**Kick-off: rescue quadcopter**

Fire, police and disaster-response crews need a view over a site before they send people in. We will build them a battery-electric quadcopter with a stabilised camera, 100 a year.

**Load**
- It carries our zoom camera (42 x 62 x 44 mm plus a 13 mm lens barrel, 120 g, 12 V), or another load of up to 1.5 kg in place of the camera and its mount.
- Loads fix under the body with four M3 screws on a 102 x 106 mm rectangle and plug into an M12 push-pull connector.
- The camera must turn from 30° above level to straight down, and roll 40° each way.

**Flight**
- 45 minutes in hover with the camera, counted to an empty pack.
- The crews' chargers serve 22.2 V lithium packs.
- It flies in force 6 wind and moderate rain.
- It survives touchdown at 1.5 m/s on firm ground, at full load.

**Size and mass**
- No more than 9 kg ready to fly with the camera.
- No more than 2.0 m across the outermost propeller tips, and 550 mm high.
- For transport the body must fit a vehicle bay of 750 x 560 x 550 mm. Anything taken off it may be up to 800 mm long.

**Handling**
- One person sets it up in the field without tools.
- A rotor fitted in the wrong place must show at once.
- Someone standing beside it on the ground must be able to cut every motor by hand, without reaching over the propellers.

Processes, materials and suppliers are open.

# The design

**What hovering for 45 minutes demands**

The nominal take-off mass is 7.1 kg. Adding up the pieces in aluminium gives nearer 8 kg, and 8.7 kg with a 1.5 kg load in the camera's place. Both are estimates until one is weighed, so I size on the heavier figures.

A 22.2 V, 22 Ah pack holds 488 Wh. Lasting 45 minutes leaves 650 W, so the propellers must be large. Four 28 inch propellers sweep 0.397 m² each. At 19.6 N a rotor the ideal power is 19.6^1.5 / √(2 x 1.2 x 0.397) = 89 W, or 356 W for four. Avionics take 14 W and the gimbal up to 24 W, so the drive must turn 356 / 612 = 58 % of the rest into lift.

The motors stand 540 mm from the centre, 764 mm apart along each side. That leaves 53 mm between propeller tips.

**Main choices**

| Question | Chosen | Rejected | Why |
|---|---|---|---|
| Propeller | 28 inch | 22 inch | Ideal power rises as 1/diameter: 650 x 28/22 = 827 W, or 35 minutes |
| Packing | Arms that plug in | Arms that fold down | A folded arm's propeller, lying level, would make the body about 950 mm wide |
| Body | Formed plastic skin on a bonded metal frame | Carbon shell | Carbon is lighter but screens radio; here the aerials sit inside and look out through the skin |
| Legs | Sprung bows | Rigid struts | 9.8 J stopped in 5 mm peaks at 2 x 9.8 / 0.005 = 3.9 kN |
| Camera support | Both ends of the drum | One side only | The pitch motor's bearings are 5.5 mm apart; one would carry seven times the head's weight |

**Rotor drive: what it needs and what it has**

| Per rotor | Needed in hover | Available |
|---|---|---|
| Torque | 0.6 N m | 1.0 rated, 1.3 peak |
| Speed | 2,000 rpm | 170 x 22.2 = 3,770 rpm unloaded |
| Thrust | 19.6 N | about 41 N (estimate) |

The 8608 motor drives the propeller directly and runs on its own two bearings. Its 3 mm plate also cools the 40 A speed controller screwed beneath.

**Carrying thrust into a closed body**

The arm is a 40 x 0.8 mm aluminium tube. Where it leaves its spigot, 41 N x 220 mm over a section modulus of 947 mm³ is 9.5 MPa. Even tripled at a screw hole that is far below 6061-T6's fatigue strength of about 97 MPa, so stiffness matters and strength doesn't. I estimate the lowest arm mode at 43 Hz. The rotors turn at 33 Hz in hover and cross 43 Hz at about 80 % of full thrust.

Each arm's root tube is slotted over an upright 1.5 mm rib, which takes the vertical bending, and over a flat waist ring, which takes the sideways bending. Floor, ledge ring and deck tie the four ribs together.

**A joint that closes by hand and only one way**

A 54 mm spigot slides 29 mm into its socket, and an M62 ring nut draws its shoulder against the socket's face. Keeping that face shut at full thrust takes about 4 x 10.7 N m / 0.058 m = 740 N of preload. Below that, the arm can rock within the spigot's 0.06 mm play.

A pin clocks the arm. It lies below on clockwise arms and above on anticlockwise ones, so an arm in the wrong socket hangs upside down. The connector inside floats 0.7 mm and mates as the arm goes home. One O-ring seals the joint, and another drags on the nut to keep it tight; if a vibration test loosens it, it needs a latch.

**Touchdown**

At 8.7 kg and 1.5 m/s the legs absorb 9.8 J while the rotors still carry the weight. Each pair of legs is one bow of 8 x 0.8 mm steel tube that runs through under the belly, so its middle bends too. I estimate 3 N/mm a leg. The peak is then √(2 x 12 x 9,800) = 485 N, or about 120 N a leg. Over the 223 mm from skid to clamp bolts that is 27 N m, or 900 MPa. This calls for alloy steel hardened to 48 HRC, which yields near 1,400 MPa. One skid landing first could put √(2 x 6 x 9,800) / 2 = 171 N on each of its legs, or 1,290 MPa. That is too close on an estimated stiffness: the tube needs a thicker wall unless drop tests clear it.

**Holding the picture still**

Two hollow-shaft motors turn roll and pitch, and the craft itself does the panning. With 0.7 kg hanging 5 mm off its axis, a motor holds 0.034 N m against 0.12 rated.

Eight rubber dampers of 1 N/mm put the gimbal's bounce at √(8,000/0.7)/2π = 17 Hz, about half the hover speed. Pins catch the gimbal if the dampers let go. Roll stops at 48° each way; pitch stops at 33° up and 93° down.

**Pieces and processes at 100 craft a year**

| Pieces | Material | Process and what it asks |
|---|---|---|
| Shells, lid | PC, 0.9 mm | Formed over a tool: open shapes, trimmed edges |
| Ribs, floor, deck, waist and ledge rings, motor plates | 6061-T6 | Laser-cut flat; the ribs locate by tabs and slots |
| Belly frame | 7075-T6, 2.5 mm | Laser-cut |
| Sockets, spigots | 7075-T6 | Turned in two chuckings |
| Ring nuts | 6061-T6 | Turned in two chuckings |
| Pod bowls and collars, 400 each | PC-ABS, 2 mm | Injection moulded: split at the widest line, 0.6° draft |
| Cuffs, tees, drum, carriers | PA12 | Powder printed: bosses and pockets without tooling |
| Leg bows | 42CrMo4 | Bent soft, drilled, then hardened in a fixture |
| Gimbal post, camera tray | 5052-H32 | Laser-cut and bent |
| Rim and lid rings, damper plates, drum ends | Phenolic laminate | Laser-cut flat |

Motors, carbon propellers, controllers, pack, radios, camera, connectors, dampers and standard fasteners are bought.

**Leads and the stop button**

Hover draws 650 / 22.2 = 29 A and full power about 98 A, through a 120 A plug and 8 AWG leads. Each arm has its own 40 A fuse and switch (not drawn) on the power board, and all its leads run inside the tube. The board's small headers have 5, 4, 3 and 2 ways, so no two of their leads can be swapped except the stop button's two, which are alike. The flight controller's nine 6-way plugs are alike too, so each needs a mark.

The stop button sits under the belly's right edge. Its closed contacts hold the motor switches on. With a single contact, one broken lead would stop the motors in flight, so there are two in parallel, each on its own leads and 2-way header. One stuck shut would defeat the button, so before each start the flight controller must see both open and close, or it keeps the motors off. Camera leads pass through the hollow gimbal shafts and get their housings afterwards.

**Keeping water out**

The lid has a foam gasket and the body breathes through a mesh-covered hole in the belly. A cap turning with each motor overhangs the pod's mouth by about 1 mm, with a 1.5 mm gap. Its rim is rounded smooth, since 0.6 mm sheet left raw would cut a hand. Some driven rain will get in, so the pod's floor is slotted to drain.

**Assembly and service**

1. Bond ribs, rings, root tubes and floor, fit the sockets, and bond this frame into the lower shell.
2. Close the upper shell; fit avionics and power board, then the deck.
3. Bolt on the landing gear and hang the gimbal.
4. Plug in the arms, strap in the battery, shut the lid, check the motors' directions, and fit the propellers last.

In the field, two thumb screws free the lid and four ring nuts free the arms, propellers attached. A motor drive lifts out of its pod on looped leads.

**Check against the brief**

- **1.5 kg load:** 4 x 41 / 85 N is 1.9 times the weight. Thrust to be tested.
- **Load interface:** met, with 102 x 106 mm screws and an M12 socket.
- **Camera travel:** met; 30° up, 90° down and 45° of roll, each 3° short of its stop.
- **45 minutes:** 488 / 650 gives exactly 45, with no margin, and 650 W is an allowance, not a shown draw. Landing with 15 % left gives 38. To be tested. The stop rod asked for below takes it under 45 unless the pack grows by about the rod's own weight: a kilogram more takes 1.5 / 8 = 19 % more power, and a kilogram of pack adds 1 / 2.5 = 40 % more energy.
- **22.2 V pack:** met.
- **9 kg:** to be weighed. The 8 kg estimate leaves 1 kg for the stop rod and the larger pack.
- **2.0 m span, 550 mm height:** met, at 1,791 and 494 mm.
- **Transport:** met. The body is about 674 x 500 x 494 mm; an arm with its propeller turned lengthwise is 711 mm.
- **Set-up without tools:** met for lid, battery and plugs. Whether bare hands tighten the ring nuts to 740 N, about 7 N m, is to be tested; they are drawn smooth and need grips if hands slip.
- **Wrong rotor shows:** met. A whole arm hangs upside down in a wrong socket. A propeller screwed to the wrong motor would show only by its twist, so anticlockwise propellers and the collars of their pods are orange, and the others black.
- **Stop by hand:** missed. The button is about 135 mm below the propellers, and the hand passes under them. It must move out past the tips, over 764/2 + 711/2 = 738 mm from the centre, on a rod that comes off by hand but locks on, since losing it in flight would stop the motors. The rod's stiffness in the rotors' wash, its lock and a plug for both contacts have still to be worked out.
- **Wind, rain:** to be tested, once the tilt and thrust for force 6, up to 13.8 m/s, are worked out.
- **Touchdown:** missed with the camera, since it overloads the roll motor's bearings, which must sit wider apart. The legs need drop tests.

These weak spots stay open:
- A failed rotor brings the craft down. Crews must keep everyone out from under it; a label on the lid says so, and the handbook must. Whether the buyer can work that way or needs a parachute has still to be asked.
- The arms pass through resonance on a hard climb. Lifting it past full thrust's 48 Hz takes over (48 / 43)² = 1.25 times the stiffness.
- The roll motor's close-set bearings carry about 120 N from the overhanging head in hover, and more in a climb. Touchdown at 8 kg, with the camera, makes it √(2 x 12 x 9,000) / 78 + 1 = 7 times as much, or 840 N, against a static rating of about 0.4 kN: they must sit over twice as far apart.
- The pod moulds need careful shut-off round the neck.

**Never safe to stand under, and not yet beside**

The stop rod, the larger pack and the wider-set roll bearings aren't in the model that follows. All three hold up its release, as do the thrust and touchdown sums at the new mass.

design.py (build123d, millimetres) builds the pieces and their assembly, and ends with product, the parts list, where each made piece names the folder of its shop programs. Its other words: bodies: what moves as one, the first standing still; joins: how the copies of a body hold; joints: a tree, each at 0 in the pose drawn; stops: copies that meet at the end of a range; cables: drawn only; order: each copy with the way it comes from, and how far; show: about six seconds of the product at work; carries: the load of its use; yearly: how many are made in a year; spec: the ratings, loads, sizes and flows of such a product; drives: what moves each axis; tools: tool points with their payload; balances: it walks, flies, swims or balances. Part 1 of 4:

FILE: design.py
"""Rescue and survey quadcopter: closed shell, four plug-in arms, arched legs and a two-axis drum camera."""

import math
from functools import cache

from build123d import *


# Layout
REACH = 540  # centre to each motor
ARM_Z = 418  # arm axes, and the parting of the shell
ARM_ANGLES = (45, 135, 225, 315)  # rear right, rear left, front left, front right
DIAGONALS = (45, 135, 225, 315)  # four screws round an axis
SQUARE = (0, 90, 180, 270)
GLUE = 0.1  # bond line
PRESS, DOWEL_PRESS, PLUG_GRIP = 0.01, 0.02, 0.04  # interference of bearing seats, dowels and plugs
CLEAR = {2: 2.4, 2.2: 2.6, 2.5: 2.9, 3: 3.4, 4: 4.5}  # clearance holes, ISO 273
PILOT = 1.8  # for 2.2 mm tapping screws

WALL = 0.9
FLANK, FLANK_RADII = [(116, -87), (133, -87), (160, -47), (165, 17.5), (131, 38), (124, 38)], (26, 120, 32, 14)  # radius, height over the parting
BELLY_Z = ARM_Z + FLANK[0][1]
RIM_Z = ARM_Z + FLANK[-1][1]
STUB_D, STUB_ROOT, STUB_END, STUB_BLEND = 60, 120, 270, 10
STUB_SCREW_AT = 246
TRIM = 0.08  # the trimmed edges stand back from the parting and from the sockets' collars for the adhesive
HATCH_R = 114  # passes the battery
EAR_R = 8  # round each lid screw
LID_SCREW_X, LID_HOLE = 96, 8  # the hole passes the screw's O-ring untouched
LID_R, LID_H, LID_CROWN, LID_EDGE = 128, 35, 275, 2.5
GASKET_R, GASKET_T, GASKET_SQUEEZE = (120, 126), 3, 1  # semi-closed EPDM foam, 3 kPa when squeezed
LID_Z = RIM_Z + GASKET_T - GASKET_SQUEEZE
THUMB_HEAD_D, THUMB_HEAD_H, THUMB_D, THUMB_H, THUMB_THREAD = 9, 6, 6, 34, 9
THUMB_SEAL, THUMB_SEAL_Z, THUMB_GROOVE_W = (4, 1.5), 7, 2  # O-ring in each lid screw
LID_BUSH_D, LID_BUSH_FOOT, LID_BUSH_BORE = 13, 9, 6.4
LID_BUSH_MOUTH_Z, LID_BUSH_LEAD, LID_BUSH_BLEND = 15, 15, 2  # height, angle and edge radius of the O-ring's lead-in, ISO 3601-2
TIE_X, TIE_W = 30, 6  # ties across the lid's ring, which keep the dome from springing
LABEL, LABEL_Y = (90, 24, 0.2), -70  # warning on the lid
PEG_X, PEG_D, PEG_L, PEG_HEAD, PEG_HOLE = 108, 4, 9, (8, 2), 4.6
STRAP_H, STRAP_T, STRAP_ARC = 20, 2.2, 56  # lap behind the shell's seam

# Each arm's root tube is slotted over a rib and the waist ring; floor and deck tie the four ribs together. The arms' lowest mode lies at about 43 Hz, and the rotors turn at 33 in hover
PLATE, SHEET, RIB_T = 1.5, 1, 1.5  # laminate, aluminium plates and ribs
FLOOR_Z = BELLY_Z + WALL
FLOOR_TOP = FLOOR_Z + SHEET
FLOOR_R, FLOOR_HOLE_R = 117, 20
FLOOR_WINDOWS = [((44, 60), (-82, 0)), ((60, 58), (0, 78)), ((60, 20), (0, -97))]  # size and place; radios and aerials look out through the skin
RIM_RING_R = 126
RIM_RING_Z = RIM_Z - WALL - PLATE
LEDGE_Z, LEDGE_IN, LEDGE_OUT = 386, 97, 113
FOOT_TAB, HEAD_TAB, TAB_PLAY = (100, 112), (118, 123), 0.1  # the ribs' tabs, from radius to radius
RIB_TO, BRACKET_R, BRACKET_H = 170, 62, (3, 15)  # a bracket reaches in under the battery
WAIST_IN, LAP_AT = 116, 125  # ribs and waist ring are halved into each other
ROOT_D, ROOT_WALL, ROOT_FROM, ROOT_TO = 58, 0.7, 130, 260  # also the lap behind the stub's seams
RIB_SLOT, WAIST_SLOT = RIB_T + 2 * TAB_PLAY, SHEET + 2 * TAB_PLAY
DECK_Z = LEDGE_Z + SHEET
DECK_TOP = DECK_Z + SHEET
DECK_R, DECK_W, DECK_SCREW, DECK_LEAD_X = 112, 172, (105, 7), 56  # a screw on each side of each rib
DECK_WINDOW, DECK_SIDE_WINDOW = [(9, 40), (34, 65), (34, 92)], [(40, 9), (67, 36), (78, 36)]  # one half of each
CLINCH_HOLE, CLINCH_D, CLINCH_H, CLINCH_SHANK = 4.2, 6.3, 1.5, 0.9  # self-clinching nuts and standoffs M3
BROACH, BROACH_BITE = (6.4, 8.7, 2, 1.4), 0.04

# Supply and avionics
BATTERY = (90, 200, 65)
PAD_T = 2  # foam under battery and modules
BATTERY_Z = DECK_TOP + PAD_T
BELT_Y, BELT_W, BELT_T = 72, 20, 1.2  # battery straps
MAIN_AT, MAIN_BODY, MAIN_PITCH, MAIN_SCREWS = (-68, 0), (12, 24), 12, 38  # Amass AS120 panel socket
MAIN_FLANGE, MAIN_SKIRT, MAIN_SOCKET_H, MAIN_PLUG_H, MAIN_NOSE = 2.5, 3, 16, 18, 9
XT60_W, XT60_H, XT60_PITCH, XT60_PIN = 15.6, 8.3, 7.2, 2.7  # Amass XT60PW
XT60_R, XT60_FACE, XT60_NOSE, XT60_PLUG = 30, 8, 7, 17
BOARD_D, BOARD_T, BOARD_SCREW_R, STANDOFF_L = 84, 1.6, 37, 8
BOARD_Z = FLOOR_Z + STANDOFF_L
BOARD_TOP = BOARD_Z + BOARD_T
HEADERS = {"flight": (0, -27, 0), "video": (27, 0, 90), "gimbal": (0, 27, 180), "stop": (-27, 0, 270), "second stop": (16, -12, 270)}  # place and turn
HEADER_PINS = {"flight": 5, "video": 4, "gimbal": 3, "stop": 2, "second stop": 2}  # no two alike but the stop's, which may be swapped, and the higher a supply's voltage, the narrower its header
STOP_CONTACTS = {"stop": -1, "second stop": 1}  # each contact's header and row of tabs
HEADER_END, HEADER_W, HEADER_H, HEADER_PITCH, HEADER_PLUG_H = 2.45, 5.8, 7, 2.5, 9.8  # JST XH
HEADER_HOLE = {2: 1, 3: 0.95, 4: 0.95, 5: 0.95}  # by its pin count
MODULES = {  # size and place
    "Flight controller": ((58, 39, 17), (0, -66, FLOOR_TOP + PAD_T)),
    "Data radio": ((28, 50, 11), (-82, 0, FLOOR_Z + PAD_T)),
    "Control receiver": ((46, 26, 14), (0, 66, FLOOR_Z + PAD_T)),
    "Video link": ((40, 50, 20), (66, 0, FLOOR_TOP)),  # on thermal tape: the floor spreads its heat over the belly
}
PORTS = {  # sockets in their top faces
    "Flight controller": {
        "supply": (0, 14), "receiver": (11, 14), "gimbal": (-11, 14), "radio": (-23, 2), "satellite": (23, 2), "arm 1": (23, 14), "arm 2": (-23, 14), "arm 3": (-23, -10), "arm 4": (23, -10),
    },
    "Data radio": {"data": (0, -18)},
    "Control receiver": {"data": (11, 0)},
    "Video link": {"supply": (-10, 0), "gimbal": (-10, 10)},
}
SIGNAL_PLUG = (8, 4.4, 3, 4)  # width, depth, height and nose, JST GH
MODULE_PAD = (24, 24)
ANTENNA, ANTENNA_Y = (50, 12, 1), 97
STOP_AT = (105, 0)  # under the belly's right edge, outside the belly frame and midway between the leg bows, well below the rotors
STOP_BARREL, STOP_HEAD, STOP_BUTTON, STOP_NUT, STOP_TABS = (16, 15), (18, 2), (12, 2.8), (18, 3), (0.5, 2.8, 7)  # 16 mm panel push button
STOP_DEPTH, STOP_TRAVEL, STOP_TAB_X, STOP_TAB_Y = 26, 2.5, 4, 2.2
PAYLOAD_AT = (-51, 16)  # the gimbal, or another load, plugs in under the belly
PAYLOAD_BARREL, PAYLOAD_HEAD, PAYLOAD_NUT, PAYLOAD_NOSE, PAYLOAD_ELBOW = (12, 14), (15, 1.5), (14, 2.5), (8.5, 8), (9, 12)  # push-pull connector
PANEL_T, PANEL_PLAY = 2, 0.2
VENT_AT, VENT_HOLE, VENT = (-51, -16), 8, (14, 0.5)  # the closed body breathes through a mesh over the gimbal's mount, so that the barometer reads the air outside
GNSS_D, GNSS_H = 50, 12
GNSS_TOP = LID_Z + LID_H - WALL - PAD_T

# Arm joint; stations are distances from the centre
JOINT_D, JOINT_PLAY = 54, 0.06  # H8/f7
JOINT_TURNS = (0, 180, 0, 180)  # key below on clockwise arms, above on anticlockwise ones, so that none goes upright into a socket of the other hand
SOCKET_FROM, SOCKET_TO, SOCKET_REAR_BORE = 238, 280, 51
SOCKET_D = ROOT_D - 2 * ROOT_WALL - 2 * GLUE
RING_THREAD, RING_PITCH = 62, 1.5  # M62 x 1.5
SEAL, GLAND_D, GLAND_W = (53, 1.5), 56.3, 2.4  # the O-ring stays on the spigot, behind the key's slot, and enters the socket's mouth
KEY_AT, KEY_D, KEY_L, KEY_SLOT, KEY_FLARE = 265, 3, 4, 3.1, (6, 3)  # the key clocks the arm 11 mm from home, the nut meets its thread at 7.5 and the plug its receptacle at 6.5
RING_BRAKE, RING_BRAKE_SQUEEZE = 2, 0.15  # cord of the O-ring whose light drag keeps the ring nut from shaking loose
RING_D, RING_FROM, RING_TO, RING_EDGE, RING_RELIEF = 67, 270.5, 285, 1.5, 4
SPIGOT_FROM, SPIGOT_BORE, SHOULDER_D, SHOULDER_TO, NECK_D = 251, 52, 59, 282.5, 54
BAND_D, BAND_W, SLEEVE_D, SPIGOT_TO, WEB, WEB_BORE = 48.2, 8, 42.6, 320, 2, 37
CUFF_FROM, CUFF_KNEE, CUFF_TO, CUFF_END_D, CUFF_WALL = 285.5, 313, 333, 43, 1.2
CUFF_SCREW_AT, CUFF_SEAT_R, CUFF_BORE = 304, 28, 40.8
PLUG_W, PLUG_H, PLUG_L, PLUG_NOSE, PLUG_PITCH = 24, 11, 12, 7, 12  # blind-mate connector
PLUG_FLOAT, PLUG_FLANGE, FLOAT_PAD_T = 0.7, (4, 1.5), 3  # the receptacle floats on rubber and centres itself on the plug
CARRIER_L, CARRIER_T, CARRIER_RIM = 10, 2, 1.5
CARRIER_FACE = SPIGOT_FROM - 0.5
TUBE_D, TUBE_WALL, TUBE_TO = 40, 0.8, 512
TUBE_PLAY = 0.3  # in its sleeve: the drawn tube's tolerance and the bond line
NOTCH_W, NOTCH_L, TUBE_HOLE = 4, 4, 4.2  # the notch clocks the pod, the cuff screws pin the tube
LEAD_IN = 0.5

# Pod and drive; heights are over the arm's axis
POD_D, POD_BARREL, POD_FLOOR, POD_TOP, POD_EDGE = 102, 130, -27.5, 32, 5
POD_NECK_D, POD_NECK_X, POD_BLEND = 43.4, -56, 1.5  # the halves close round the tube in a short neck
POD_WALL, POD_LIP, POD_RIB, POD_RIB_TOP, DRAFT = 2, (0.75, 2), 0.9, -8, 0.6
SADDLE_X = TUBE_TO - REACH - 0.5  # the tube runs on inside to a saddle between two of the posts, so that the wall isn't bent
CHEEK_T, CHEEK_SEAT, CHEEK_TOP = 1.2, 5, 12  # a cheek is bonded to each side of the tube and hands it the rotor's thrust and hub moment
CHEEK_FOOT, CHEEK_KNEE, CHEEK_END = -39, -30, -26  # along the arm: its top climbs from the parting and runs into the post
POD_DRAIN_D, POD_DRAINS = 2.5, [(-34, -25), (-37, 0), (-34, 25)]  # for the pockets between and beside the cheeks
POST_R, POST_D, POST_BORE, POST_CAP, POST_TOP = 34, 10.6, 8.2, 3, 13
LIMITER_D, LIMITER_FLANGE = 4.6, (7.5, 0.8)  # metal sleeves take the pod screws' preload off the plastic
MOUNT_T, MOUNT_PAD, SINK_D = 3, (44, 44), 6.9
MOTOR_Z = POST_TOP + MOUNT_T
MOTOR_D, MOTOR_H, MOTOR_BASE_D, MOTOR_BASE_H, MOTOR_TUBE_D, MOTOR_SHAFT_D = 86.6, 27, 50, 5, 27, 15  # 8608 outrunner
STATOR_D, SLOTS, MAGNETS, MOTOR_SCREW_R = 78, 36, 42, 18
MOTOR_BEARING, MOTOR_BEARING_Z = (MOTOR_SHAFT_D, 24, 5), (1, 14)  # 6802
PROP_SCREW_R, PROP_HOLE, PROP_PILOT_D, PROP_PILOT_H = 11.5, 3.2, 10, 6
ESC, ESC_SCREW_Y, ESC_EAR = (54, 25, 10), 17, 1.5
POD_PLUG, PHASE_PLUG = (17, 7, 8, 6), (16, 6, 6, 6)  # width, depth, height and nose: Amass XT30 2+2 under the controller, MR30 at its end
POD_PLUG_X, PHASE_PLUG_Y = 12, -4
CAP_T, CAP_FLAT_R, CAP_KNEE, CAP_RIM, CAP_BLEND, CAP_EDGE = 0.6, 36, (45, -1), (48, -9.5), 4, 0.25
CAP_Z = MOTOR_Z + MOTOR_H
HUB_T, CLAMP_D, CLAMP_T = 8, 32, 2
PROP_Z = CAP_Z + CAP_T + HUB_T / 2
# 28 x 9.2 inch carbon blade
BLADE = [  # radius, leading edge, trailing edge, pitch angle, thickness, thickness at the edges, rise
    (17, 18, 18, 0, HUB_T, HUB_T, 0),
    (42, 22, 25, 12, 6, 1.5, 2),
    (72, 28, 39, 19, 4.8, 0.4, 2.5),
    (130, 26, 36, 15, 4.2, 0.4, 2.5),
    (190, 23, 30, 11, 3.5, 0.4, 2.5),
    (250, 19, 23, 8.5, 2.8, 0.4, 2.5),
    (310, 15, 16, 7, 2.1, 0.4, 3),
    (335, 13, 12, 6.5, 1.8, 0.4, 4),
    (355.5, 8, 6, 6, 1.2, 0.4, 8.5),
]
BLADE_SECTIONS = 43
AEROFOIL, UNDERCAMBER = [(0, 0), (0.02, 0.9), (0.4, 1.7), (1, 0)], 0.25  # its poles, as shares of chord and thickness

FRAME_T, FRAME_BOLT, FRAME_BAR = 2.5, (88, 45), 10
FRAME_Z = BELLY_Z - FRAME_T
LEG_D, LEG_WALL, LEG_Y = 8, 0.8, 94
BLOCK_X, BLOCK, BLOCK_BOLT_X, BLOCK_BOLT_Y, BLOCK_GAP, BLOCK_LIFT = 100, (26, 22, 6), 105, 7, 0.6, 3  # each clamp is two halves
PINCH_X = 93  # two sunk screws shut its inner end, and keep it set on the bow when the frame is off
LEG_Z = FRAME_Z - BLOCK_LIFT - BLOCK[2] - BLOCK_GAP / 2
LEG_BEND_AT = BLOCK_X + BLOCK[0] / 2 + 1
LEG_BENDS = [(32, 21), (310, 63)]  # radius, angle
LEG_ANGLE = sum(angle for _, angle in LEG_BENDS)
SKID_D, SKID_WALL, SKID_L, SKID_Z = 10, 1, 494, 7.5
TEE_L, TEE_D, TEE_H, TEE_SEAT, TEE_BOLTS, TEE_PLAY = 28, 12.5, 36, 6.5, (17, 29), 0.2
TEE_W, TEE_HOLE = 13, 2.2  # over the bolts' seats; their holes in leg and skid
TEE_GUSSET = (6, 23)  # thickness and height; it takes a landing with drift

# Gimbal
MOUNT_BOLT_X, MOUNT_BOLT_Y, MOUNT_LIFT = 51, 53, 3  # 102 x 106 payload mount
DAMPER_Y, DAMPERS = 16, [(52, 34), (33, 42)]  # centre of the mount; places about it
DAMPER_D, DAMPER_GAP, DAMPER_NECK, DAMPER_LIP, DAMPER_WALL, DAMPER_BORE = 13, 10, 7, (10, 1.4), 0.7, 4
DROP_PIN_D, DROP_HEAD, DROP_PLAY = 2.5, (10, 1), 2.5  # pins through the outer dampers catch the gimbal if those let go
BAR_Z = FRAME_Z - MOUNT_LIFT - PLATE
HANGER_Z = BAR_Z - DAMPER_GAP - PLATE
GIMBAL_AT = (0, -20, 213)  # where roll and pitch cross
ROLL_END, PITCH_ENDS = 48, (-33, 93)  # the stops, 3 degrees beyond what the controller asks for
ROLL_STOP_X, ROLL_STOP_D, ROLL_STOP_L = 15.5, 6, 30
FINGER_W, FINGER_R, FINGER_T, LUG = 8, 41, 1, (8, 14, 3)  # a finger on the pitch axle meets two lugs in the drum
GIMBAL_MOTOR_D, GIMBAL_MOTOR_H, GIMBAL_BASE_H, GIMBAL_BORE, GIMBAL_RECESS = 46, 22, 8, 7, (10, 1)  # 4108 hollow-shaft motor
GIMBAL_HOLES = (18, 10)  # M2.5 at both faces
GIMBAL_STATOR, GIMBAL_SLOTS, GIMBAL_BEARING, GIMBAL_BEARING_Z = (41, 8), 24, (10, 15, 4), (6.5, 12)  # two 6700 bearings
ENCODER_Z, ENCODER_T, MAGNET_Z, MAGNET = 2, 1, 3.5, (10, 14, 2)  # ring board under a ring magnet
BUSH_D, BUSH_FLANGE = 9, (12, 0.8)  # guards the leads at each end of the roll motor
CONTROLLER, CONTROLLER_Y = (45, 40, 9), 2
DRUM_D, DRUM_W, DRUM_WALL, END_T = 100, 110, 1.5, 1.5
DRUM_SCREW_R, DRUM_SCREWS, DRUM_BOSS = 46, 6, (6, 9)
DRAIN_D, DRAIN_X, AXLE_HOLE, FELT = 2.5, 40, 13, (20, 1.5)  # the end plates are bedded in sealant and a greased felt closes the gap round the axle
SNOUT, SNOUT_Y, BEZEL, BEZEL_SCREWS, LENS_D = (70, 56, 9), 54, (58, 50, 6), (40, 38), 25
WINDOW_D, WINDOW_T = 30, 1.5
YOKE_IN, YOKE_T, YOKE_H, YOKE_FRONT, COVER_T = 67, 15, 20, 15, 1
BEAM_Y, BEAM_T, BEAM_REBATE, BEAM_POCKET = 65, 16, 1, (112, 16.6, 13)
YOKE_BACK = BEAM_Y + BEAM_T
YOKE_POCKET, YOKE_POCKET_Y, YOKE_WAY, YOKE_WAY_Y = (16, 8), (-7, 60), 8, 71  # cable way
YOKE_WELL_Y, YOKE_WELL_DEPTH = (9, 60), 13
LINER_BORE, LINER_L = 7, 18.5  # guards the leads where they pass from beam to arm
YOKE_SCREW_Y, YOKE_SCREW_Z, COVER_SCREW_Y = 76, 6, -11
AXLE_D, AXLE_BODY_D, AXLE_BORE, AXLE_FLAT, AXLE_PLAY, PIN_D = 11, 12, GIMBAL_BORE, 0.3, 0.03, 8
AXLE_MOUTH = 0.5  # countersink where the leads turn into the axle
AXLE_TO = YOKE_IN + YOKE_T - YOKE_POCKET[1]
AXLE_FLANGE_D, AXLE_FLANGE_T, PITCH_MOTOR_X = 28, 2, 48
AXLE_X = PITCH_MOTOR_X + FINGER_T
SET_SCREW_X = (YOKE_IN + AXLE_TO) / 2
BEARING = (6, 13, 5)  # 686
HOUSING_D, HOUSING_T, HOUSING_PILOT, HOUSING_LIP, HOUSING_SCREW_R = 31, 4, 16, 11, 12
TRAY_T, TRAY_W, TRAY_RISE, TRAY_BEND = 1.5, 36, 16, 2
TRAY_LEFT, TRAY_RIGHT = GIMBAL_MOTOR_H - PITCH_MOTOR_X, DRUM_W / 2 - END_T
CAMERA, CAMERA_SCREW_Y, BARREL_D, BARREL_TO = (42, 62, 44), 11, 30, 44
IMU, IMU_X = (18, 18, 4), 35
STEM_W, STEM_T, STEM_BEND, STEM_FOOT_Y, STEM_DROP = 41, 3, 8, 30, 20
STEM_Y = GIMBAL_AT[1] + YOKE_BACK + GIMBAL_MOTOR_H  # front face of the gimbal's post
STEM_SCREWS = [(x, y) for x in (-14, 14) for y in (37, 60)]
STEM_WINDOW, STEM_SLOT, STEM_HOLES = [(-11, 26), (11, 26), (11, 33), (0, 44), (-11, 33)], (12, 4, 50), (7, 57, 5)


def polar(radius, angle):
    return radius * math.cos(math.radians(angle)), radius * math.sin(math.radians(angle))


def corners(x, y):
    return [(i * x, j * y) for i in (-1, 1) for j in (-1, 1)]


FRAME_BOLTS = corners(*FRAME_BOLT)
MOUNT_BOLTS = [(x, DAMPER_Y + y) for x, y in corners(MOUNT_BOLT_X, MOUNT_BOLT_Y)]
BLOCK_HOLES, PINCH_HOLES = ([(x - BLOCK_X, j * BLOCK_BOLT_Y) for j in (-1, 1)] for x in (BLOCK_BOLT_X, PINCH_X))
LEG_BOLTS = [(x, y + j * BLOCK_BOLT_Y) for x, y in corners(BLOCK_BOLT_X, LEG_Y) for j in (-1, 1)]
DAMPER_PLACES = [(x, DAMPER_Y + y) for place in DAMPERS for x, y in corners(*place)]
BOARD_SCREWS = [polar(BOARD_SCREW_R, a) for a in SQUARE]
DECK_SCREWS = [tuple(Vector(DECK_SCREW[0], j * DECK_SCREW[1]).rotate(Axis.Z, a))[:2] for a in ARM_ANGLES for j in (-1, 1)]
LID_SCREWS = [(-LID_SCREW_X, 0), (LID_SCREW_X, 0)]
MAIN_BOLTS = [(MAIN_AT[0], MAIN_AT[1] + j * MAIN_SCREWS / 2) for j in (-1, 1)]
PANEL_HOLES = [(STOP_AT, STOP_BARREL[0] + PANEL_PLAY), (PAYLOAD_AT, PAYLOAD_BARREL[0] + PANEL_PLAY), (VENT_AT, VENT_HOLE)]
ROLL_STOP_Z = (YOKE_H / 2 + ROLL_STOP_D / 2 + polar(ROLL_STOP_X, ROLL_END)[1]) / math.cos(math.radians(ROLL_END))
ROLL_STOPS = [(-ROLL_STOP_X, ROLL_STOP_Z), (ROLL_STOP_X, ROLL_STOP_Z)]
POSTS = [polar(POST_R, a) for a in DIAGONALS]
MOTOR_SCREWS = [polar(MOTOR_SCREW_R, a) for a in DIAGONALS]
PROP_SCREWS = [polar(PROP_SCREW_R, a) for a in SQUARE]
ESC_SCREWS = [(0, -ESC_SCREW_Y), (0, ESC_SCREW_Y)]
GIMBAL_SCREWS = corners(GIMBAL_HOLES[0] / 2, GIMBAL_HOLES[1] / 2)
END_SCREWS = [polar(DRUM_SCREW_R, (k + 0.5) * 360 / DRUM_SCREWS) for k in range(DRUM_SCREWS)]
HOUSING_SCREWS = [polar(HOUSING_SCREW_R, a) for a in DIAGONALS]
BEZEL_HOLES = corners(BEZEL_SCREWS[0] / 2, BEZEL_SCREWS[1] / 2)
YOKE_SCREWS = [(YOKE_SCREW_Y, -YOKE_SCREW_Z), (YOKE_SCREW_Y, YOKE_SCREW_Z)]
CAMERA_SCREWS = [(0, -CAMERA_SCREW_Y), (0, CAMERA_SCREW_Y)]
UP = (Align.CENTER, Align.CENTER, Align.MIN)
DOWN = (Align.CENTER, Align.CENTER, Align.MAX)


def facing(point, way):
    """A place whose z axis points that way."""
    return Plane(origin=point, z_dir=way).location


def round_about(height, radius, angles=DIAGONALS):
    """Places round the z axis that face outward."""
    return [facing((*polar(radius, a), height), (*polar(1, a), 0)) for a in angles]


def half_section(points):
    """The sketch of a turned piece, from (diameter, z) corners."""
    with BuildSketch(Plane.XZ) as section:
        with BuildLine():
            Polyline(*[(d / 2, z) for d, z in points], close=True)
        make_face()
    return section.sketch


# ---------------------------------------------------------------- shell

SHELL_TURN = ARM_ANGLES[0]  # the shell's own x and y axes run along its stubs


def flank_points(inset, count=44):
    """Points up the body's flank, from belly to rim, moved inward by inset."""
    with BuildLine(mode=Mode.PRIVATE) as line:
        FilletPolyline(*FLANK, radius=FLANK_RADII)
    path = line.wire()
    return [path @ (k / count) + (path % (k / count)).rotate(Axis.Z, 90) * inset for k in range(count + 1)]


@cache
def hull(inset, end=STUB_END - TRIM):
    """The body with its four stubs, as a solid."""
    flank = flank_points(inset)
    with BuildPart() as body:
        with BuildSketch(Plane.XZ.rotated((0, 0, SHELL_TURN))):
            with BuildLine():
                Spline(*flank)
                Polyline(flank[-1], (0, flank[-1].Y), (0, flank[0].Y), flank[0])
            make_face()
        revolve(axis=Axis.Z)
        with PolarLocations((STUB_ROOT + end) / 2, 4):
            with Locations(Rot(90, 0, 0)):
                Cylinder(STUB_D / 2 - inset, end - STUB_ROOT, rotation=(0, 90, 0))
        fillet(body.edges(Select.NEW), STUB_BLEND + inset)
    return body.part


def stub_holes(side):
    """Places of the socket screws on the upper (1) or lower (-1) half."""
    return [Rot(0, 0, a) * Pos(STUB_SCREW_AT, 0, 0) * Rot(90 - side * b, 0, 0) * Pos(0, 0, STUB_D / 2) for a in SQUARE for b in DIAGONALS[:2]]


def hatch():
    """The opening under the lid, with an ear for each lid screw."""
    with BuildSketch() as opening:
        Circle(HATCH_R)
        with PolarLocations(HATCH_R, 2):
            SlotCenterToCenter(2 * (HATCH_R - LID_SCREW_X), 2 * EAR_R, mode=Mode.SUBTRACT)
        fillet(opening.vertices().filter_by(lambda v: abs(math.hypot(v.X, v.Y) - HATCH_R) < 0.01), EAR_R)
    return opening.sketch


def shell_half(side):
    """The upper (1) or lower (-1) skin, open at the parting and at the stubs' ends."""
    is_open = lambda face: face.geom_type == GeomType.PLANE and (abs(face.center().Z) < 2 * TRIM or abs(face.normal_at().Z) < 0.01)
    outer, inner = (hull(inset).split(Plane.XY.offset(side * TRIM), Keep.TOP if side > 0 else Keep.BOTTOM).faces() for inset in (0, WALL))
    rims = [rim for face in outer.filter_by(is_open) for rim in (face - inner.filter_by(is_open).sort_by_distance(face.center())[0]).faces()]
    with BuildPart() as half:
        add(Solid(Shell([face for face in outer + inner if not is_open(face)] + rims)))
        with Locations(*stub_holes(side)):
            Cylinder(CLEAR[3] / 2, 4 * WALL, mode=Mode.SUBTRACT)
    return half.part


def make_lower_shell():
    with BuildPart() as shell:
        add(shell_half(-1))
        with BuildSketch(Plane.XY.rotated((0, 0, -SHELL_TURN)).offset(FLANK[0][1])):
            with Locations(*FRAME_BOLTS, *MOUNT_BOLTS):
                Circle(CLEAR[3] / 2)
            for place, d in PANEL_HOLES:
                with Locations(place):
                    Circle(d / 2)
        extrude(amount=2 * WALL, both=True, mode=Mode.SUBTRACT)
    return shell.part


def make_upper_shell():
    with BuildPart() as shell:
        add(shell_half(1))
        with BuildSketch(Plane.XY.rotated((0, 0, -SHELL_TURN)).offset(FLANK[-1][1])):
            add(hatch())
            with Locations(*LID_SCREWS):
                Circle(CLEAR[4] / 2)
            with Locations((PEG_X, 0)):
                Circle(PEG_HOLE / 2)
        extrude(amount=2 * WALL, both=True, mode=Mode.SUBTRACT)
    return shell.part


def make_seam_strap():
    outer, inner = ([p for p in flank_points(inset, 88) if abs(p.Y) < STRAP_H / 2 + 1] for inset in (WALL + GLUE, WALL + GLUE + STRAP_T))
    with BuildPart() as strap:
        with BuildSketch(Plane.XZ.rotated((0, 0, -STRAP_ARC / 2))):
            with BuildLine():
                Spline(*outer)
                Spline(*inner)
                Line(outer[0], inner[0])
                Line(outer[-1], inner[-1])
            make_face()
        revolve(axis=Axis.Z, revolution_arc=STRAP_ARC)
    return strap.part


def dome(inset, skirt=0):
    """The lid as a solid; skirt lengthens its edge downward."""
    crown, r = LID_CROWN - inset, LID_R - inset
    edge = LID_H - LID_CROWN + math.sqrt(crown**2 - r**2)
    with BuildPart() as solid:
        with BuildSketch(Plane.XZ) as section:
            with BuildLine():
                RadiusArc((0, LID_H - inset), (r, edge), crown)
                Polyline((r, edge), (r, -skirt), (0, -skirt), (0, LID_H - inset))
            make_face()
            fillet(section.vertices().group_by(Axis.X)[-1].sort_by(Axis.Y)[-1], LID_EDGE - inset)
        revolve(axis=Axis.Z)
    return solid.part


def make_lid():
    with BuildPart() as lid:
        add(dome(0))
        add(dome(WALL, 1), mode=Mode.SUBTRACT)
        with Locations(*LID_SCREWS):
            Cylinder(LID_HOLE / 2, LID_H, align=UP, mode=Mode.SUBTRACT)
    return lid.part


def make_warning_label():
    """Printed vinyl that follows the dome."""
    width, depth, thick = LABEL
    with BuildPart() as label:
        add(dome(-thick))
        with Locations((0, LABEL_Y, LID_H / 4)):
            Box(width, depth, LID_H, align=UP, mode=Mode.INTERSECT)
        add(dome(0), mode=Mode.SUBTRACT)
    return label.part


def hatch_ring(radius, hole, peg_hole):
    with BuildSketch() as ring:
        Circle(radius)
        add(hatch(), mode=Mode.SUBTRACT)
        with Locations(*LID_SCREWS):
            Circle(hole / 2, mode=Mode.SUBTRACT)
        with Locations((PEG_X, 0)):
            Circle(peg_hole / 2, mode=Mode.SUBTRACT)
    return ring.sketch


def make_lid_ring():
    with BuildPart() as ring:
        with BuildSketch():
            add(hatch_ring(LID_R - WALL - GLUE, LID_BUSH_FOOT + 2 * GLUE, PEG_D + 2 * GLUE))
            with GridLocations(2 * TIE_X, 1, 2, 1):
                Rectangle(TIE_W, 2 * HATCH_R)
        extrude(amount=PLATE)
    return ring.part


def make_lid_bush():
    """Ties the dome to its ring at a lid screw; its foot stands on the rim and sets the gasket's squeeze."""
    foot = RIM_Z - LID_Z
    throat = LID_BUSH_MOUTH_Z - (LID_HOLE - LID_BUSH_BORE) / 2 / math.tan(math.radians(LID_BUSH_LEAD))
    outside = [(CLEAR[4], foot), (LID_BUSH_FOOT, foot), (LID_BUSH_FOOT, PLATE), (LID_BUSH_D, PLATE), (LID_BUSH_D, LID_H)]
    inside = [(LID_HOLE, LID_H), (LID_HOLE, LID_BUSH_MOUTH_Z), (LID_BUSH_BORE, throat), (LID_BUSH_BORE, PLATE), (CLEAR[4], PLATE)]
    with BuildPart() as bush:
        with BuildSketch(Plane.XZ) as profile:
            with BuildLine():
                Polyline(*[(d / 2, z) for d, z in outside + inside], close=True)
            make_face()
            fillet(profile.vertices().sort_by_distance((0, throat))[0], LID_BUSH_BLEND)
        revolve(axis=Axis.Z)
        with Locations((-LID_SCREW_X, 0)):
            add(dome(WALL + GLUE, GASKET_T), mode=Mode.INTERSECT)
    return bush.part


def make_lid_peg():
    """z = 0 is the underside of the lid's ring."""
    head, high = PEG_HEAD
    with BuildPart() as peg:
        revolve(half_section([(0, -PEG_L), (PEG_D - 2, -PEG_L), (PEG_D, 1 - PEG_L), (PEG_D, PLATE), (head, PLATE), (head, PLATE + high), (0, PLATE + high)]), Axis.Z)
    return peg.part


def make_gasket():
    with BuildPart() as gasket:
        with BuildSketch():
            Circle(GASKET_R[1])
            Circle(GASKET_R[0], mode=Mode.SUBTRACT)
        extrude(amount=GASKET_T)
    return gasket.part


def make_rim_ring():
    with BuildPart() as ring:
        with BuildSketch():
            add(hatch_ring(RIM_RING_R, BROACH[0], PEG_HOLE))
            with PolarLocations(sum(HEAD_TAB) / 2, 4, ARM_ANGLES[0]):
                Rectangle(HEAD_TAB[1] - HEAD_TAB[0] + 2 * TAB_PLAY, RIB_SLOT, mode=Mode.SUBTRACT)
        extrude(amount=PLATE)
    return ring.part


THUMB_NECK, THUMB_RELIEF = THUMB_H - THUMB_HEAD_H, (3, 2)
THUMB_TIP = [(3, -THUMB_THREAD), (4, LEAD_IN - THUMB_THREAD)]  # M4
THUMB_SHANK = [(THUMB_D, 0), (THUMB_D, THUMB_NECK), (THUMB_HEAD_D - 1, THUMB_NECK), (THUMB_HEAD_D, THUMB_NECK + 0.5)]
THUMB_CROWN = [(THUMB_HEAD_D - 1, THUMB_H), (THUMB_HEAD_D, THUMB_H - 0.5)]


def make_thumb_screw():
    d, width = THUMB_RELIEF
    with BuildPart() as screw:
        revolve(half_section([(0, -THUMB_THREAD), *THUMB_TIP, (4, -width), (d, -width), (d, 0), *THUMB_SHANK, *THUMB_CROWN[::-1], (0, THUMB_H)]), Axis.Z)
        with Locations((0, 0, THUMB_SEAL_Z - THUMB_GROOVE_W / 2)):
            add(make_sleeve(THUMB_SEAL[0], THUMB_HEAD_D, THUMB_GROOVE_W), mode=Mode.SUBTRACT)
    return screw.part


# ---------------------------------------------------------------- inner frame


def make_floor_plate():
    with BuildPart() as plate:
        with BuildSketch():
            Circle(FLOOR_R)
            Circle(FLOOR_HOLE_R, mode=Mode.SUBTRACT)  # room under the battery's leads
            for size, place in FLOOR_WINDOWS:
                with Locations(place):
                    RectangleRounded(*size, 6, mode=Mode.SUBTRACT)
            with PolarLocations(sum(FOOT_TAB) / 2, 4, ARM_ANGLES[0]):
                Rectangle(FOOT_TAB[1] - FOOT_TAB[0] + 2 * TAB_PLAY, RIB_SLOT, mode=Mode.SUBTRACT)
            with Locations(*FRAME_BOLTS, *MOUNT_BOLTS, *BOARD_SCREWS):
                Circle(CLINCH_HOLE / 2, mode=Mode.SUBTRACT)
            for place, d in PANEL_HOLES:
                with Locations(place):
                    Circle(d / 2, mode=Mode.SUBTRACT)
        extrude(amount=SHEET)
    return plate.part


def make_wall_rib():
    """Stands in an arm's plane: x is the radius, y the height over the ground."""
    room = Pos(0, ARM_Z) * Plane.XZ.to_local_coords(section(hull(WALL + GLUE), Plane.XZ))
    head = [(RIM_RING_R + 1, RIM_Z), (RIM_RING_R + 1, RIM_RING_Z), (HEAD_TAB[1], RIM_RING_Z), (HEAD_TAB[1], RIM_Z), (HEAD_TAB[0], RIM_Z), (HEAD_TAB[0], RIM_RING_Z), (HATCH_R + 1, RIM_RING_Z)]
    notch = [(HATCH_R + 1, DECK_TOP + 4), (LEDGE_OUT + TAB_PLAY, DECK_TOP), (LEDGE_OUT + TAB_PLAY, LEDGE_Z), (LEDGE_IN - TAB_PLAY, LEDGE_Z), (LEDGE_IN - TAB_PLAY, DECK_Z)]
    bracket = [(BRACKET_R, DECK_Z), (BRACKET_R, DECK_Z - BRACKET_H[0]), (LEDGE_IN, DECK_Z - BRACKET_H[1])]
    foot = [(LEDGE_IN, FLOOR_TOP), (FOOT_TAB[0], FLOOR_TOP), (FOOT_TAB[0], BELLY_Z), (FOOT_TAB[1], BELLY_Z), (FOOT_TAB[1], FLOOR_TOP), (FLOOR_R + 1, FLOOR_TOP), (FLOOR_R + 1, BELLY_Z)]
    with BuildPart() as rib:
        with BuildSketch():
            Polygon((RIB_TO, RIM_Z), *head, *notch, *bracket, *foot, (RIB_TO, BELLY_Z), align=None)
            add(room, mode=Mode.INTERSECT)
            with Locations((HATCH_R, ARM_Z)):
                Rectangle(2 * (LAP_AT + TAB_PLAY - HATCH_R), WAIST_SLOT, mode=Mode.SUBTRACT)
        extrude(amount=RIB_T, dir=(0, 0, 1))
    return rib.part


def make_waist_ring():
    """Lies in the shell's parting, with its axes along the stubs, and takes the arms' sideways bending."""
    behind_straps = max(point.X for point in flank_points(WALL + 2 * GLUE + STRAP_T, 176))
    with BuildSketch() as straps:
        with PolarLocations(0, 4, DIAGONALS[0]):
            Polygon((0, 0), polar(STUB_END, -STRAP_ARC / 2 - 0.5), polar(STUB_END, STRAP_ARC / 2 + 0.5), align=None)
        Circle(behind_straps, mode=Mode.SUBTRACT)
    room = section(hull(WALL + GLUE), Plane.XY)
    with BuildPart() as ring:
        with BuildSketch():
            Rectangle(2 * RIB_TO, 2 * RIB_TO)
            add(room, mode=Mode.INTERSECT)
            add(straps.sketch, mode=Mode.SUBTRACT)
            Circle(WAIST_IN, mode=Mode.SUBTRACT)
            with PolarLocations(RIB_TO, 4):
                Rectangle(2 * (RIB_TO - LAP_AT), RIB_SLOT, mode=Mode.SUBTRACT)
        extrude(amount=SHEET, dir=(0, 0, 1))
    return ring.part


ROOT_L, ROOT_SLOT_L = ROOT_TO - ROOT_FROM, RIB_TO - ROOT_FROM


def make_root_tube():
    """z = 0 is its inner end."""
    with BuildPart() as tube:
        with BuildSketch():
            Circle(ROOT_D / 2)
            Circle(ROOT_D / 2 - ROOT_WALL, mode=Mode.SUBTRACT)
        extrude(amount=ROOT_L)
        for plane, width in ((Plane.YZ, RIB_SLOT), (Plane.XZ, WAIST_SLOT)):
            with BuildSketch(plane):
                SlotCenterToCenter(2 * ROOT_SLOT_L, width, rotation=90)
            extrude(amount=ROOT_D, both=True, mode=Mode.SUBTRACT)
        with Locations(*round_about(STUB_SCREW_AT - ROOT_FROM, ROOT_D / 2)):
            Cylinder(CLEAR[3] / 2, 6, mode=Mode.SUBTRACT)
    return tube.part


def make_ledge_ring():
    with BuildPart() as ring:
        with BuildSketch():
            Circle(LEDGE_OUT)
            Circle(LEDGE_IN, mode=Mode.SUBTRACT)
            with Locations(*DECK_SCREWS):
                Circle(CLINCH_HOLE / 2, mode=Mode.SUBTRACT)
        extrude(amount=SHEET)
    return ring.part


def make_deck():
    """Its diagonals stay whole between the windows: they tie each rib to the one opposite."""
    with BuildSketch() as windows:
        with PolarLocations(0, 2):
            Polygon(*DECK_WINDOW, *[(-x, y) for x, y in DECK_WINDOW[::-1]], align=None)
        Polygon(*[(x, -y) for x, y in DECK_SIDE_WINDOW], *DECK_SIDE_WINDOW[::-1], align=None)
        fillet(windows.vertices(), 5)
    with BuildPart() as deck:
        with BuildSketch() as outline:
            Circle(DECK_R)
            Rectangle(DECK_W, 2 * DECK_R + 2, mode=Mode.INTERSECT)  # passes the ears of the hatch
            fillet(outline.vertices().filter_by(lambda v: abs(abs(v.X) - DECK_W / 2) < 0.01), 8)
            add(windows.sketch, mode=Mode.SUBTRACT)
            with Locations(*corners((BATTERY[0] + BELT_T) / 2, BELT_Y)):
                SlotOverall(BELT_W + 5, 4, rotation=90, mode=Mode.SUBTRACT)
            with Locations((MAIN_AT[0] + MAIN_BODY[0] / 2 + 1, MAIN_AT[1])):  # open to the edge, so that the deck comes off the battery's leads
                RectangleRounded(DECK_W / 2, MAIN_BODY[1] + 1, 2, align=(Align.MAX, Align.CENTER), mode=Mode.SUBTRACT)
            with Locations(*MAIN_BOLTS):
                Circle(CLINCH_HOLE / 2, mode=Mode.SUBTRACT)
            with Locations(*DECK_SCREWS):
                Circle(CLEAR[3] / 2, mode=Mode.SUBTRACT)
        extrude(amount=SHEET)
    return deck.part


def make_battery_pad():
    with BuildPart() as pad:
        with BuildSketch():
            RectangleRounded(BATTERY[0] - 6, BATTERY[1] - 10, 6)
        extrude(amount=PAD_T)
    return pad.part


def make_module_pad():
    with BuildPart() as pad:
        with BuildSketch():
            RectangleRounded(*MODULE_PAD, 3)
        extrude(amount=PAD_T)
    return pad.part


XT60_PINS = [Rot(0, 0, a) * Pos(XT60_R, j * XT60_PITCH / 2) for a in ARM_ANGLES for j in (-1, 1)]
HEADER_PLACES = {name: Pos(x, y) * Rot(0, 0, turn) for name, (x, y, turn) in HEADERS.items()}
BATTERY_PADS, BATTERY_HOLE = [(0, -MAIN_PITCH / 2), (0, MAIN_PITCH / 2)], 4.6


def make_power_board():
    with BuildPart() as board:
        with BuildSketch():
            Circle(BOARD_D / 2)
            with Locations(*BOARD_SCREWS):
                Circle(3.2 / 2, mode=Mode.SUBTRACT)
            with Locations(*XT60_PINS):
                Circle(XT60_PIN / 2, mode=Mode.SUBTRACT)
            with Locations(*BATTERY_PADS):
                Circle(BATTERY_HOLE / 2, mode=Mode.SUBTRACT)
            for name, pins in HEADER_PINS.items():
                with Locations(HEADER_PLACES[name]):
                    with GridLocations(HEADER_PITCH, 1, pins, 1):
                        Circle(HEADER_HOLE[pins] / 2, mode=Mode.SUBTRACT)
        extrude(amount=BOARD_T)
    return board.part


# ---------------------------------------------------------------- arms; z is the distance from the stub's end


def station(s):
    return s - STUB_END


SOCKET_BACK, SOCKET_STEP, SOCKET_FACE = station(SOCKET_FROM), station(ROOT_TO), station(SOCKET_TO)
SOCKET_SEAT = [(SOCKET_D - 2 * LEAD_IN, SOCKET_BACK), (SOCKET_D, SOCKET_BACK + LEAD_IN), (SOCKET_D, SOCKET_STEP), (ROOT_D, SOCKET_STEP), (ROOT_D, 0), (RING_THREAD - 2, 0), (RING_THREAD, 1)]
SOCKET_NOSE = [(RING_THREAD - 2, SOCKET_FACE), (RING_THREAD, SOCKET_FACE - 1)]
GLAND_FLOOR = SOCKET_FACE - GLAND_W
SOCKET_GLAND = [(GLAND_D + 0.6, SOCKET_FACE), (GLAND_D, SOCKET_FACE - LEAD_IN), (GLAND_D, GLAND_FLOOR), (JOINT_D + 0.6, GLAND_FLOOR)]
SOCKET_BORE = [*SOCKET_GLAND, (JOINT_D, GLAND_FLOOR - LEAD_IN), (JOINT_D, station(CARRIER_FACE)), (SOCKET_REAR_BORE, station(CARRIER_FACE)), (SOCKET_REAR_BORE, SOCKET_BACK)]


def make_socket():
    with BuildPart() as socket:
        revolve(half_section(SOCKET_SEAT + SOCKET_NOSE[::-1] + SOCKET_BORE), Axis.Z)
        with Locations(*round_about(station(STUB_SCREW_AT), JOINT_D / 2)):
            Cylinder(3 / 2, 10, mode=Mode.SUBTRACT)  # M3
        with Locations(*round_about(station(KEY_AT), JOINT_D / 2, [0])):
            Cylinder((KEY_D - DOWEL_PRESS) / 2, 10, mode=Mode.SUBTRACT)
    return socket.part


SPIGOT_TIP, SHOULDER, TUBE_SEAT, SPIGOT_END = map(station, (SPIGOT_FROM, SHOULDER_TO, CUFF_FROM, SPIGOT_TO))
BAND_BACK, BAND_FRONT = (station(CUFF_SCREW_AT) + j * BAND_W / 2 for j in (-1, 1))  # gives the cuff screws their thread
SPIGOT_D, SLEEVE_BORE, KEY_SLOT_L = JOINT_D - JOINT_PLAY, TUBE_D + TUBE_PLAY, KEY_AT + KEY_D + 1 - SPIGOT_FROM
SPIGOT_NOSE = [(SPIGOT_D - 0.6, SPIGOT_TIP), (SPIGOT_D, SPIGOT_TIP + 3 * LEAD_IN), (SPIGOT_D, SOCKET_FACE), (SHOULDER_D - LEAD_IN, SOCKET_FACE), (SHOULDER_D, SOCKET_FACE + LEAD_IN)]
SPIGOT_SLEEVE = [(SLEEVE_D, SPIGOT_END), (SLEEVE_D, BAND_FRONT + 1), (BAND_D, BAND_FRONT), (BAND_D, TUBE_SEAT), (NECK_D, TUBE_SEAT), (NECK_D, SHOULDER), (SHOULDER_D, SHOULDER)]
SPIGOT_TUBE_BORE = [(SLEEVE_BORE + LEAD_IN, SPIGOT_END), (SLEEVE_BORE, SPIGOT_END - LEAD_IN), (SLEEVE_BORE, TUBE_SEAT), (WEB_BORE, TUBE_SEAT), (WEB_BORE, TUBE_SEAT - WEB)]
WAIST_FROM = TUBE_SEAT + 1
SPIGOT_HOLLOW = [(SPIGOT_BORE, SPIGOT_TIP), (SPIGOT_BORE, TUBE_SEAT - WEB)]


def make_spigot():
    with BuildPart() as spigot:
        revolve(half_section(SPIGOT_NOSE + SPIGOT_SLEEVE[::-1] + SPIGOT_TUBE_BORE + SPIGOT_HOLLOW[::-1]), Axis.Z)
        with Locations((0, 0, WAIST_FROM)):
            add(make_sleeve(SLEEVE_D, NECK_D, BAND_BACK - WAIST_FROM), mode=Mode.SUBTRACT)
        with Locations(*round_about(station(CUFF_SCREW_AT), SLEEVE_BORE / 2)):
            Cylinder(4 / 2, 10, mode=Mode.SUBTRACT)  # M4
        with BuildSketch(Plane.YZ.offset(SPIGOT_D / 2 + 1)):
            with Locations((0, SPIGOT_TIP)):
                SlotCenterToCenter(2 * KEY_SLOT_L, KEY_SLOT, rotation=90)
                Polygon((-KEY_FLARE[0] / 2, 0), (KEY_FLARE[0] / 2, 0), (KEY_SLOT / 2, KEY_FLARE[1]), (-KEY_SLOT / 2, KEY_FLARE[1]), align=None)
        extrude(amount=-5, mode=Mode.SUBTRACT)
    return spigot.part


RING_BACK, RING_FRONT, RING_LIP_D, RING_RELIEF_D = station(RING_FROM), station(RING_TO), NECK_D + 0.6, SHOULDER_D + 2 * (RING_BRAKE - RING_BRAKE_SQUEEZE)

RING_REAR_EDGE, RING_FRONT_EDGE = [(RING_D - RING_EDGE, RING_BACK), (RING_D, RING_BACK + RING_EDGE)], [(RING_D - 2 * RING_EDGE, RING_FRONT), (RING_D, RING_FRONT - RING_EDGE)]


def make_ring_nut():
    with BuildPart() as nut:
        revolve(half_section([
            (RING_THREAD + 1, RING_BACK), *RING_REAR_EDGE, *RING_FRONT_EDGE[::-1], (RING_LIP_D, RING_FRONT), (RING_LIP_D, SHOULDER),
            (RING_RELIEF_D, SHOULDER), (RING_RELIEF_D, SHOULDER - RING_RELIEF), (RING_THREAD, SHOULDER - RING_RELIEF), (RING_THREAD, RING_BACK + LEAD_IN),
        ]), Axis.Z)
    return nut.part


def make_cuff():
    back, knee, end, screws = map(station, (CUFF_FROM, CUFF_KNEE, CUFF_TO, CUFF_SCREW_AT))
    bore, room = BAND_D + 0.3, STUB_D - 2 * CUFF_WALL
    with BuildPart() as cuff:
        with BuildSketch(Plane.XZ) as section:
            add(half_section([
                (NECK_D - 4, back), (STUB_D, back), (STUB_D, knee), (CUFF_END_D, end), (CUFF_BORE, end), (CUFF_BORE, end - 2), (room, knee - 0.5), (room, back + 1.5), (NECK_D - 4, back + 1.5),
            ]).rotate(Axis.X, -90))
            fillet(section.vertices().filter_by(lambda v: abs(v.Y - knee) < 0.6), 10)
        revolve(axis=Axis.Z)
        with BuildPart(mode=Mode.PRIVATE) as bosses:
            with Locations(*round_about(screws, 0)):
                Cylinder(5.5, STUB_D, align=UP)
            Cylinder(STUB_D / 2 - CUFF_WALL / 2, 4 * end, mode=Mode.INTERSECT)
            Cylinder(bore / 2, 4 * end, mode=Mode.SUBTRACT)
        add(bosses.part)
        with Locations(*round_about(screws, CUFF_SEAT_R)):
            Cylinder(4.1, 5, align=UP, mode=Mode.SUBTRACT)
            Cylinder(CLEAR[4] / 2, 20, mode=Mode.SUBTRACT)
    return cuff.part


def carrier(bore):
    """A cup for one half of the arm's connector; its floor lies on z = 0."""
    d = bore - 2 * GLUE
    with BuildPart() as cup:
        Cylinder(d / 2, CARRIER_L, align=UP)
        chamfer(cup.edges().filter_by(GeomType.CIRCLE), LEAD_IN)
        with Locations((0, 0, CARRIER_T)):
            Cylinder(d / 2 - CARRIER_RIM, CARRIER_L, align=UP, mode=Mode.SUBTRACT)
    return cup.part


FLOAT_WINDOW, FLOAT_FLANGE = [(PLUG_H + 2 * more, PLUG_W + 2 * more) for more in (PLUG_FLOAT, PLUG_FLANGE[0])]


def make_socket_carrier():
    with BuildPart() as part:
        add(carrier(SOCKET_REAR_BORE))
        Box(*FLOAT_WINDOW, CARRIER_L, mode=Mode.SUBTRACT)
        with Locations(*round_about(STUB_SCREW_AT + CARRIER_L - CARRIER_FACE, JOINT_D / 2)):
            Cylinder(3.2 / 2, 10, mode=Mode.SUBTRACT)  # the stub screws' tips clock and hold it
    return part.part


def make_float_pad():
    with BuildPart() as pad:
        with BuildSketch():
            RectangleRounded(*FLOAT_FLANGE, 2)
            Rectangle(*FLOAT_WINDOW, mode=Mode.SUBTRACT)
        extrude(amount=FLOAT_PAD_T)
    return pad.part


def make_spigot_carrier():
    r, pocket = SPIGOT_BORE / 2 - GLUE, KEY_FLARE[0] + 0.4
    with BuildPart() as part:
        with Locations((r, 0, LEAD_IN)):  # hood under the key's slot, which keeps the arm's damp from the contacts
            Box(2 * CARRIER_RIM, pocket + 3, KEY_SLOT_L + KEY_D, align=(Align.MAX, Align.CENTER, Align.MIN))
        Cylinder(r, 2 * KEY_SLOT_L, align=UP, mode=Mode.INTERSECT)
        add(carrier(SPIGOT_BORE))
        with Locations((r, 0, 0)):
            Box(2 * CARRIER_RIM, pocket, 2 * (KEY_SLOT_L - KEY_D / 2) - LEAD_IN, mode=Mode.SUBTRACT)
        with Locations(*round_about(KEY_SLOT_L, r, [0])):
            Cylinder(KEY_SLOT / 2 - GLUE, CARRIER_RIM)  # stands in the end of the slot and clocks the plug to it
        Box(PLUG_H + 4, PLUG_W + 4, CARRIER_L - 2, align=UP)
        Box(PLUG_H + 2 * GLUE, PLUG_W + 2 * GLUE, CARRIER_L, align=UP, mode=Mode.SUBTRACT)
    return part.part


def make_arm_tube():
    length = TUBE_TO - CUFF_FROM
    with BuildPart() as tube:
        with BuildSketch():
            Circle(TUBE_D / 2)
            Circle(TUBE_D / 2 - TUBE_WALL, mode=Mode.SUBTRACT)
        extrude(amount=length)
        with Locations(*round_about(CUFF_SCREW_AT - CUFF_FROM, TUBE_D / 2)):
            Cylinder(TUBE_HOLE / 2, 6, mode=Mode.SUBTRACT)
        with BuildSketch(Plane.YZ.offset(TUBE_D / 2 + 1)):
            with Locations((0, length)):
                SlotOverall(2 * NOTCH_L, NOTCH_W, rotation=90)
        extrude(amount=-4, mode=Mode.SUBTRACT)
    return tube.part


def barrel(inset, edge=True):
    """The pod's barrel as a solid, moved inward by inset."""
    low, middle, high = [(POD_D / 2 - POD_BARREL + math.sqrt((POD_BARREL - inset) ** 2 - z * z), z) for z in (POD_FLOOR + inset, 0, POD_TOP)]
    with BuildPart() as solid:
        with BuildSketch(Plane.XZ):
            with BuildLine():
                ThreePointArc(low, middle, high)
                Polyline(high, (0, high[1]), (0, low[1]), low)
            make_face()
        revolve(axis=Axis.Z)
        if edge:
            fillet(solid.edges().group_by(Axis.Z)[0], POD_EDGE - inset)
    return solid.part


POD_NECK = Plane((POD_NECK_X, 0, 0), x_dir=(0, 1, 0), z_dir=(1, 0, 0))  # the neck's mouth; z points into the pod


def along_neck(points):
    return POD_NECK.location * Solid.revolve(half_section(points).face(), 360, Axis.Z)


def neck_bore(to=SADDLE_X - 5):
    return along_neck([(0, -3), (SLEEVE_BORE, 0), (SLEEVE_BORE, to - POD_NECK_X), (0, to - POD_NECK_X)])


@cache
def pod_solid():
    """Both halves together, about the motor's axis; the arm comes from -x."""
    with BuildPart() as pod:
        add(barrel(0, edge=False))
        add(along_neck([(0, 0), (SLEEVE_BORE + 1, 0), (POD_NECK_D, 1), (POD_NECK_D, 20), (0, 20)]))
        fillet(pod.edges(Select.NEW), POD_BLEND)
        fillet(pod.edges().group_by(Axis.Z)[0], POD_EDGE)
    return pod.part


def pod_lip(play=0):
    """The bowl's lip or, with play, the collar's rebate for it."""
    inner, outer, height = POD_D - 2 * (POD_WALL + 2 * play), POD_D - 2 * (POD_WALL - POD_LIP[0] - play), POD_LIP[1] + play
    with BuildPart() as lip:
        revolve(half_section([(inner, 0), (outer, 0), (outer, height), (inner + 2 * GLUE, height)]), Axis.Z)
        Box(POD_D, POD_NECK_D - 2 * play, 4 * height, align=(Align.MAX, Align.CENTER, Align.CENTER), mode=Mode.SUBTRACT)
    return lip.part


def pod_cheeks():
    """A cheek on each side of the tube; below the axis it follows the tube's seat."""
    lean, side = math.tan(math.radians(DRAFT)), SLEEVE_BORE / 2
    seat, back = math.sqrt(side**2 - CHEEK_SEAT**2), side + CHEEK_T
    with BuildPart() as cheeks:
        with BuildSketch(Plane.YZ.offset(CHEEK_END)):
            with BuildLine():
                foot = [(seat + lean * (POD_FLOOR + CHEEK_SEAT), POD_FLOOR), (back - lean * POD_FLOOR, POD_FLOOR)]
                top = [(back - lean * CHEEK_TOP, CHEEK_TOP), (side + lean * CHEEK_TOP, CHEEK_TOP)]
                Polyline((seat, -CHEEK_SEAT), *foot, *top, (side, 0))
                RadiusArc((side, 0), (seat, -CHEEK_SEAT), side)
            make_face()
        extrude(amount=CHEEK_END - POD_NECK_X, dir=(-1, 0, 0))
        with BuildSketch(Plane.XZ):
            Polygon((POD_NECK_X, 0), (CHEEK_FOOT, 0), (CHEEK_KNEE, CHEEK_TOP), (POD_NECK_X, CHEEK_TOP), align=None)
        extrude(amount=POD_D / 2, both=True, mode=Mode.SUBTRACT)
        mirror(about=Plane.XZ)
    return cheeks.part


def pod_posts():
    """The motor plate's four posts with their ribs, and the tube's saddle and cheeks."""
    height, top = POST_TOP - POD_FLOOR - 1, Plane.XY.offset(POD_RIB_TOP)
    with BuildPart() as posts:
        with BuildSketch(top):
            with Locations((SADDLE_X, 0)):
                Rectangle(POD_RIB, 2 * POSTS[0][1])
        extrude(amount=POD_FLOOR - POD_RIB_TOP, taper=-DRAFT)
        with BuildPart(mode=Mode.PRIVATE) as key:
            add(posts.part)
            with Locations((SADDLE_X, 0, 2 * TUBE_WALL - TUBE_D / 2)):
                Box(NOTCH_L, NOTCH_W - TUBE_PLAY, 2, align=DOWN, mode=Mode.INTERSECT)
        add(neck_bore(SADDLE_X + 1), mode=Mode.SUBTRACT)
        add(key.part)  # stands in the tube's notch
        with BuildSketch(top):
            with PolarLocations(POST_R + 10, 4, DIAGONALS[0]):
                Rectangle(20, POD_RIB)
        extrude(amount=POD_FLOOR - POD_RIB_TOP, taper=-DRAFT)
        add(pod_cheeks())
        add(barrel(POD_WALL / 2), mode=Mode.INTERSECT)
        with Locations(*[(x, y, POST_TOP) for x, y in POSTS]):
            Cone(POST_D / 2 + height * math.tan(math.radians(DRAFT)), POST_D / 2, height, align=DOWN)
    return posts.part


@cache
def bowl_room():
    """The pod's inside round its posts and ribs, whose roots are rounded."""
    with BuildPart() as room:
        add(barrel(POD_WALL))
        add(pod_posts(), mode=Mode.SUBTRACT)
        fillet(room.edges(Select.NEW), POD_WALL / 4)
    return room.part


def make_pod_bowl():
    depth = POST_TOP - POST_CAP - POD_FLOOR
    with BuildPart() as bowl:
        add(pod_solid())
        split(bisect_by=Plane.XY, keep=Keep.BOTTOM)
        Cylinder(POST_R + POST_D, 2 * POST_TOP, align=UP)  # of which the posts remain
        add(bowl_room(), mode=Mode.SUBTRACT)
        add(neck_bore(), mode=Mode.SUBTRACT)
        add(pod_lip())
        with Locations(*[(x, y, POST_TOP - POST_CAP) for x, y in POSTS]):
            Cone(POST_BORE / 2 + depth * math.tan(math.radians(DRAFT)), POST_BORE / 2, depth, align=DOWN, mode=Mode.SUBTRACT)
            Cylinder(LIMITER_D / 2 + GLUE, POST_CAP, align=UP, mode=Mode.SUBTRACT)
        with BuildSketch(Plane.XY.offset(POD_FLOOR)):
            with GridLocations(8, 1, 5, 1):
                SlotOverall(34, 3, rotation=90)  # air in, rain out
            with Locations(*POD_DRAINS):
                Circle(POD_DRAIN_D / 2)
        extrude(amount=POD_WALL, mode=Mode.SUBTRACT)
    return bowl.part


def make_pod_collar():
    with BuildPart() as collar:
        add(pod_solid())
        split(bisect_by=Plane.XY, keep=Keep.TOP)
        add(barrel(POD_WALL), mode=Mode.SUBTRACT)
        add(neck_bore(), mode=Mode.SUBTRACT)
        add(pod_lip(GLUE), mode=Mode.SUBTRACT)
    return collar.part
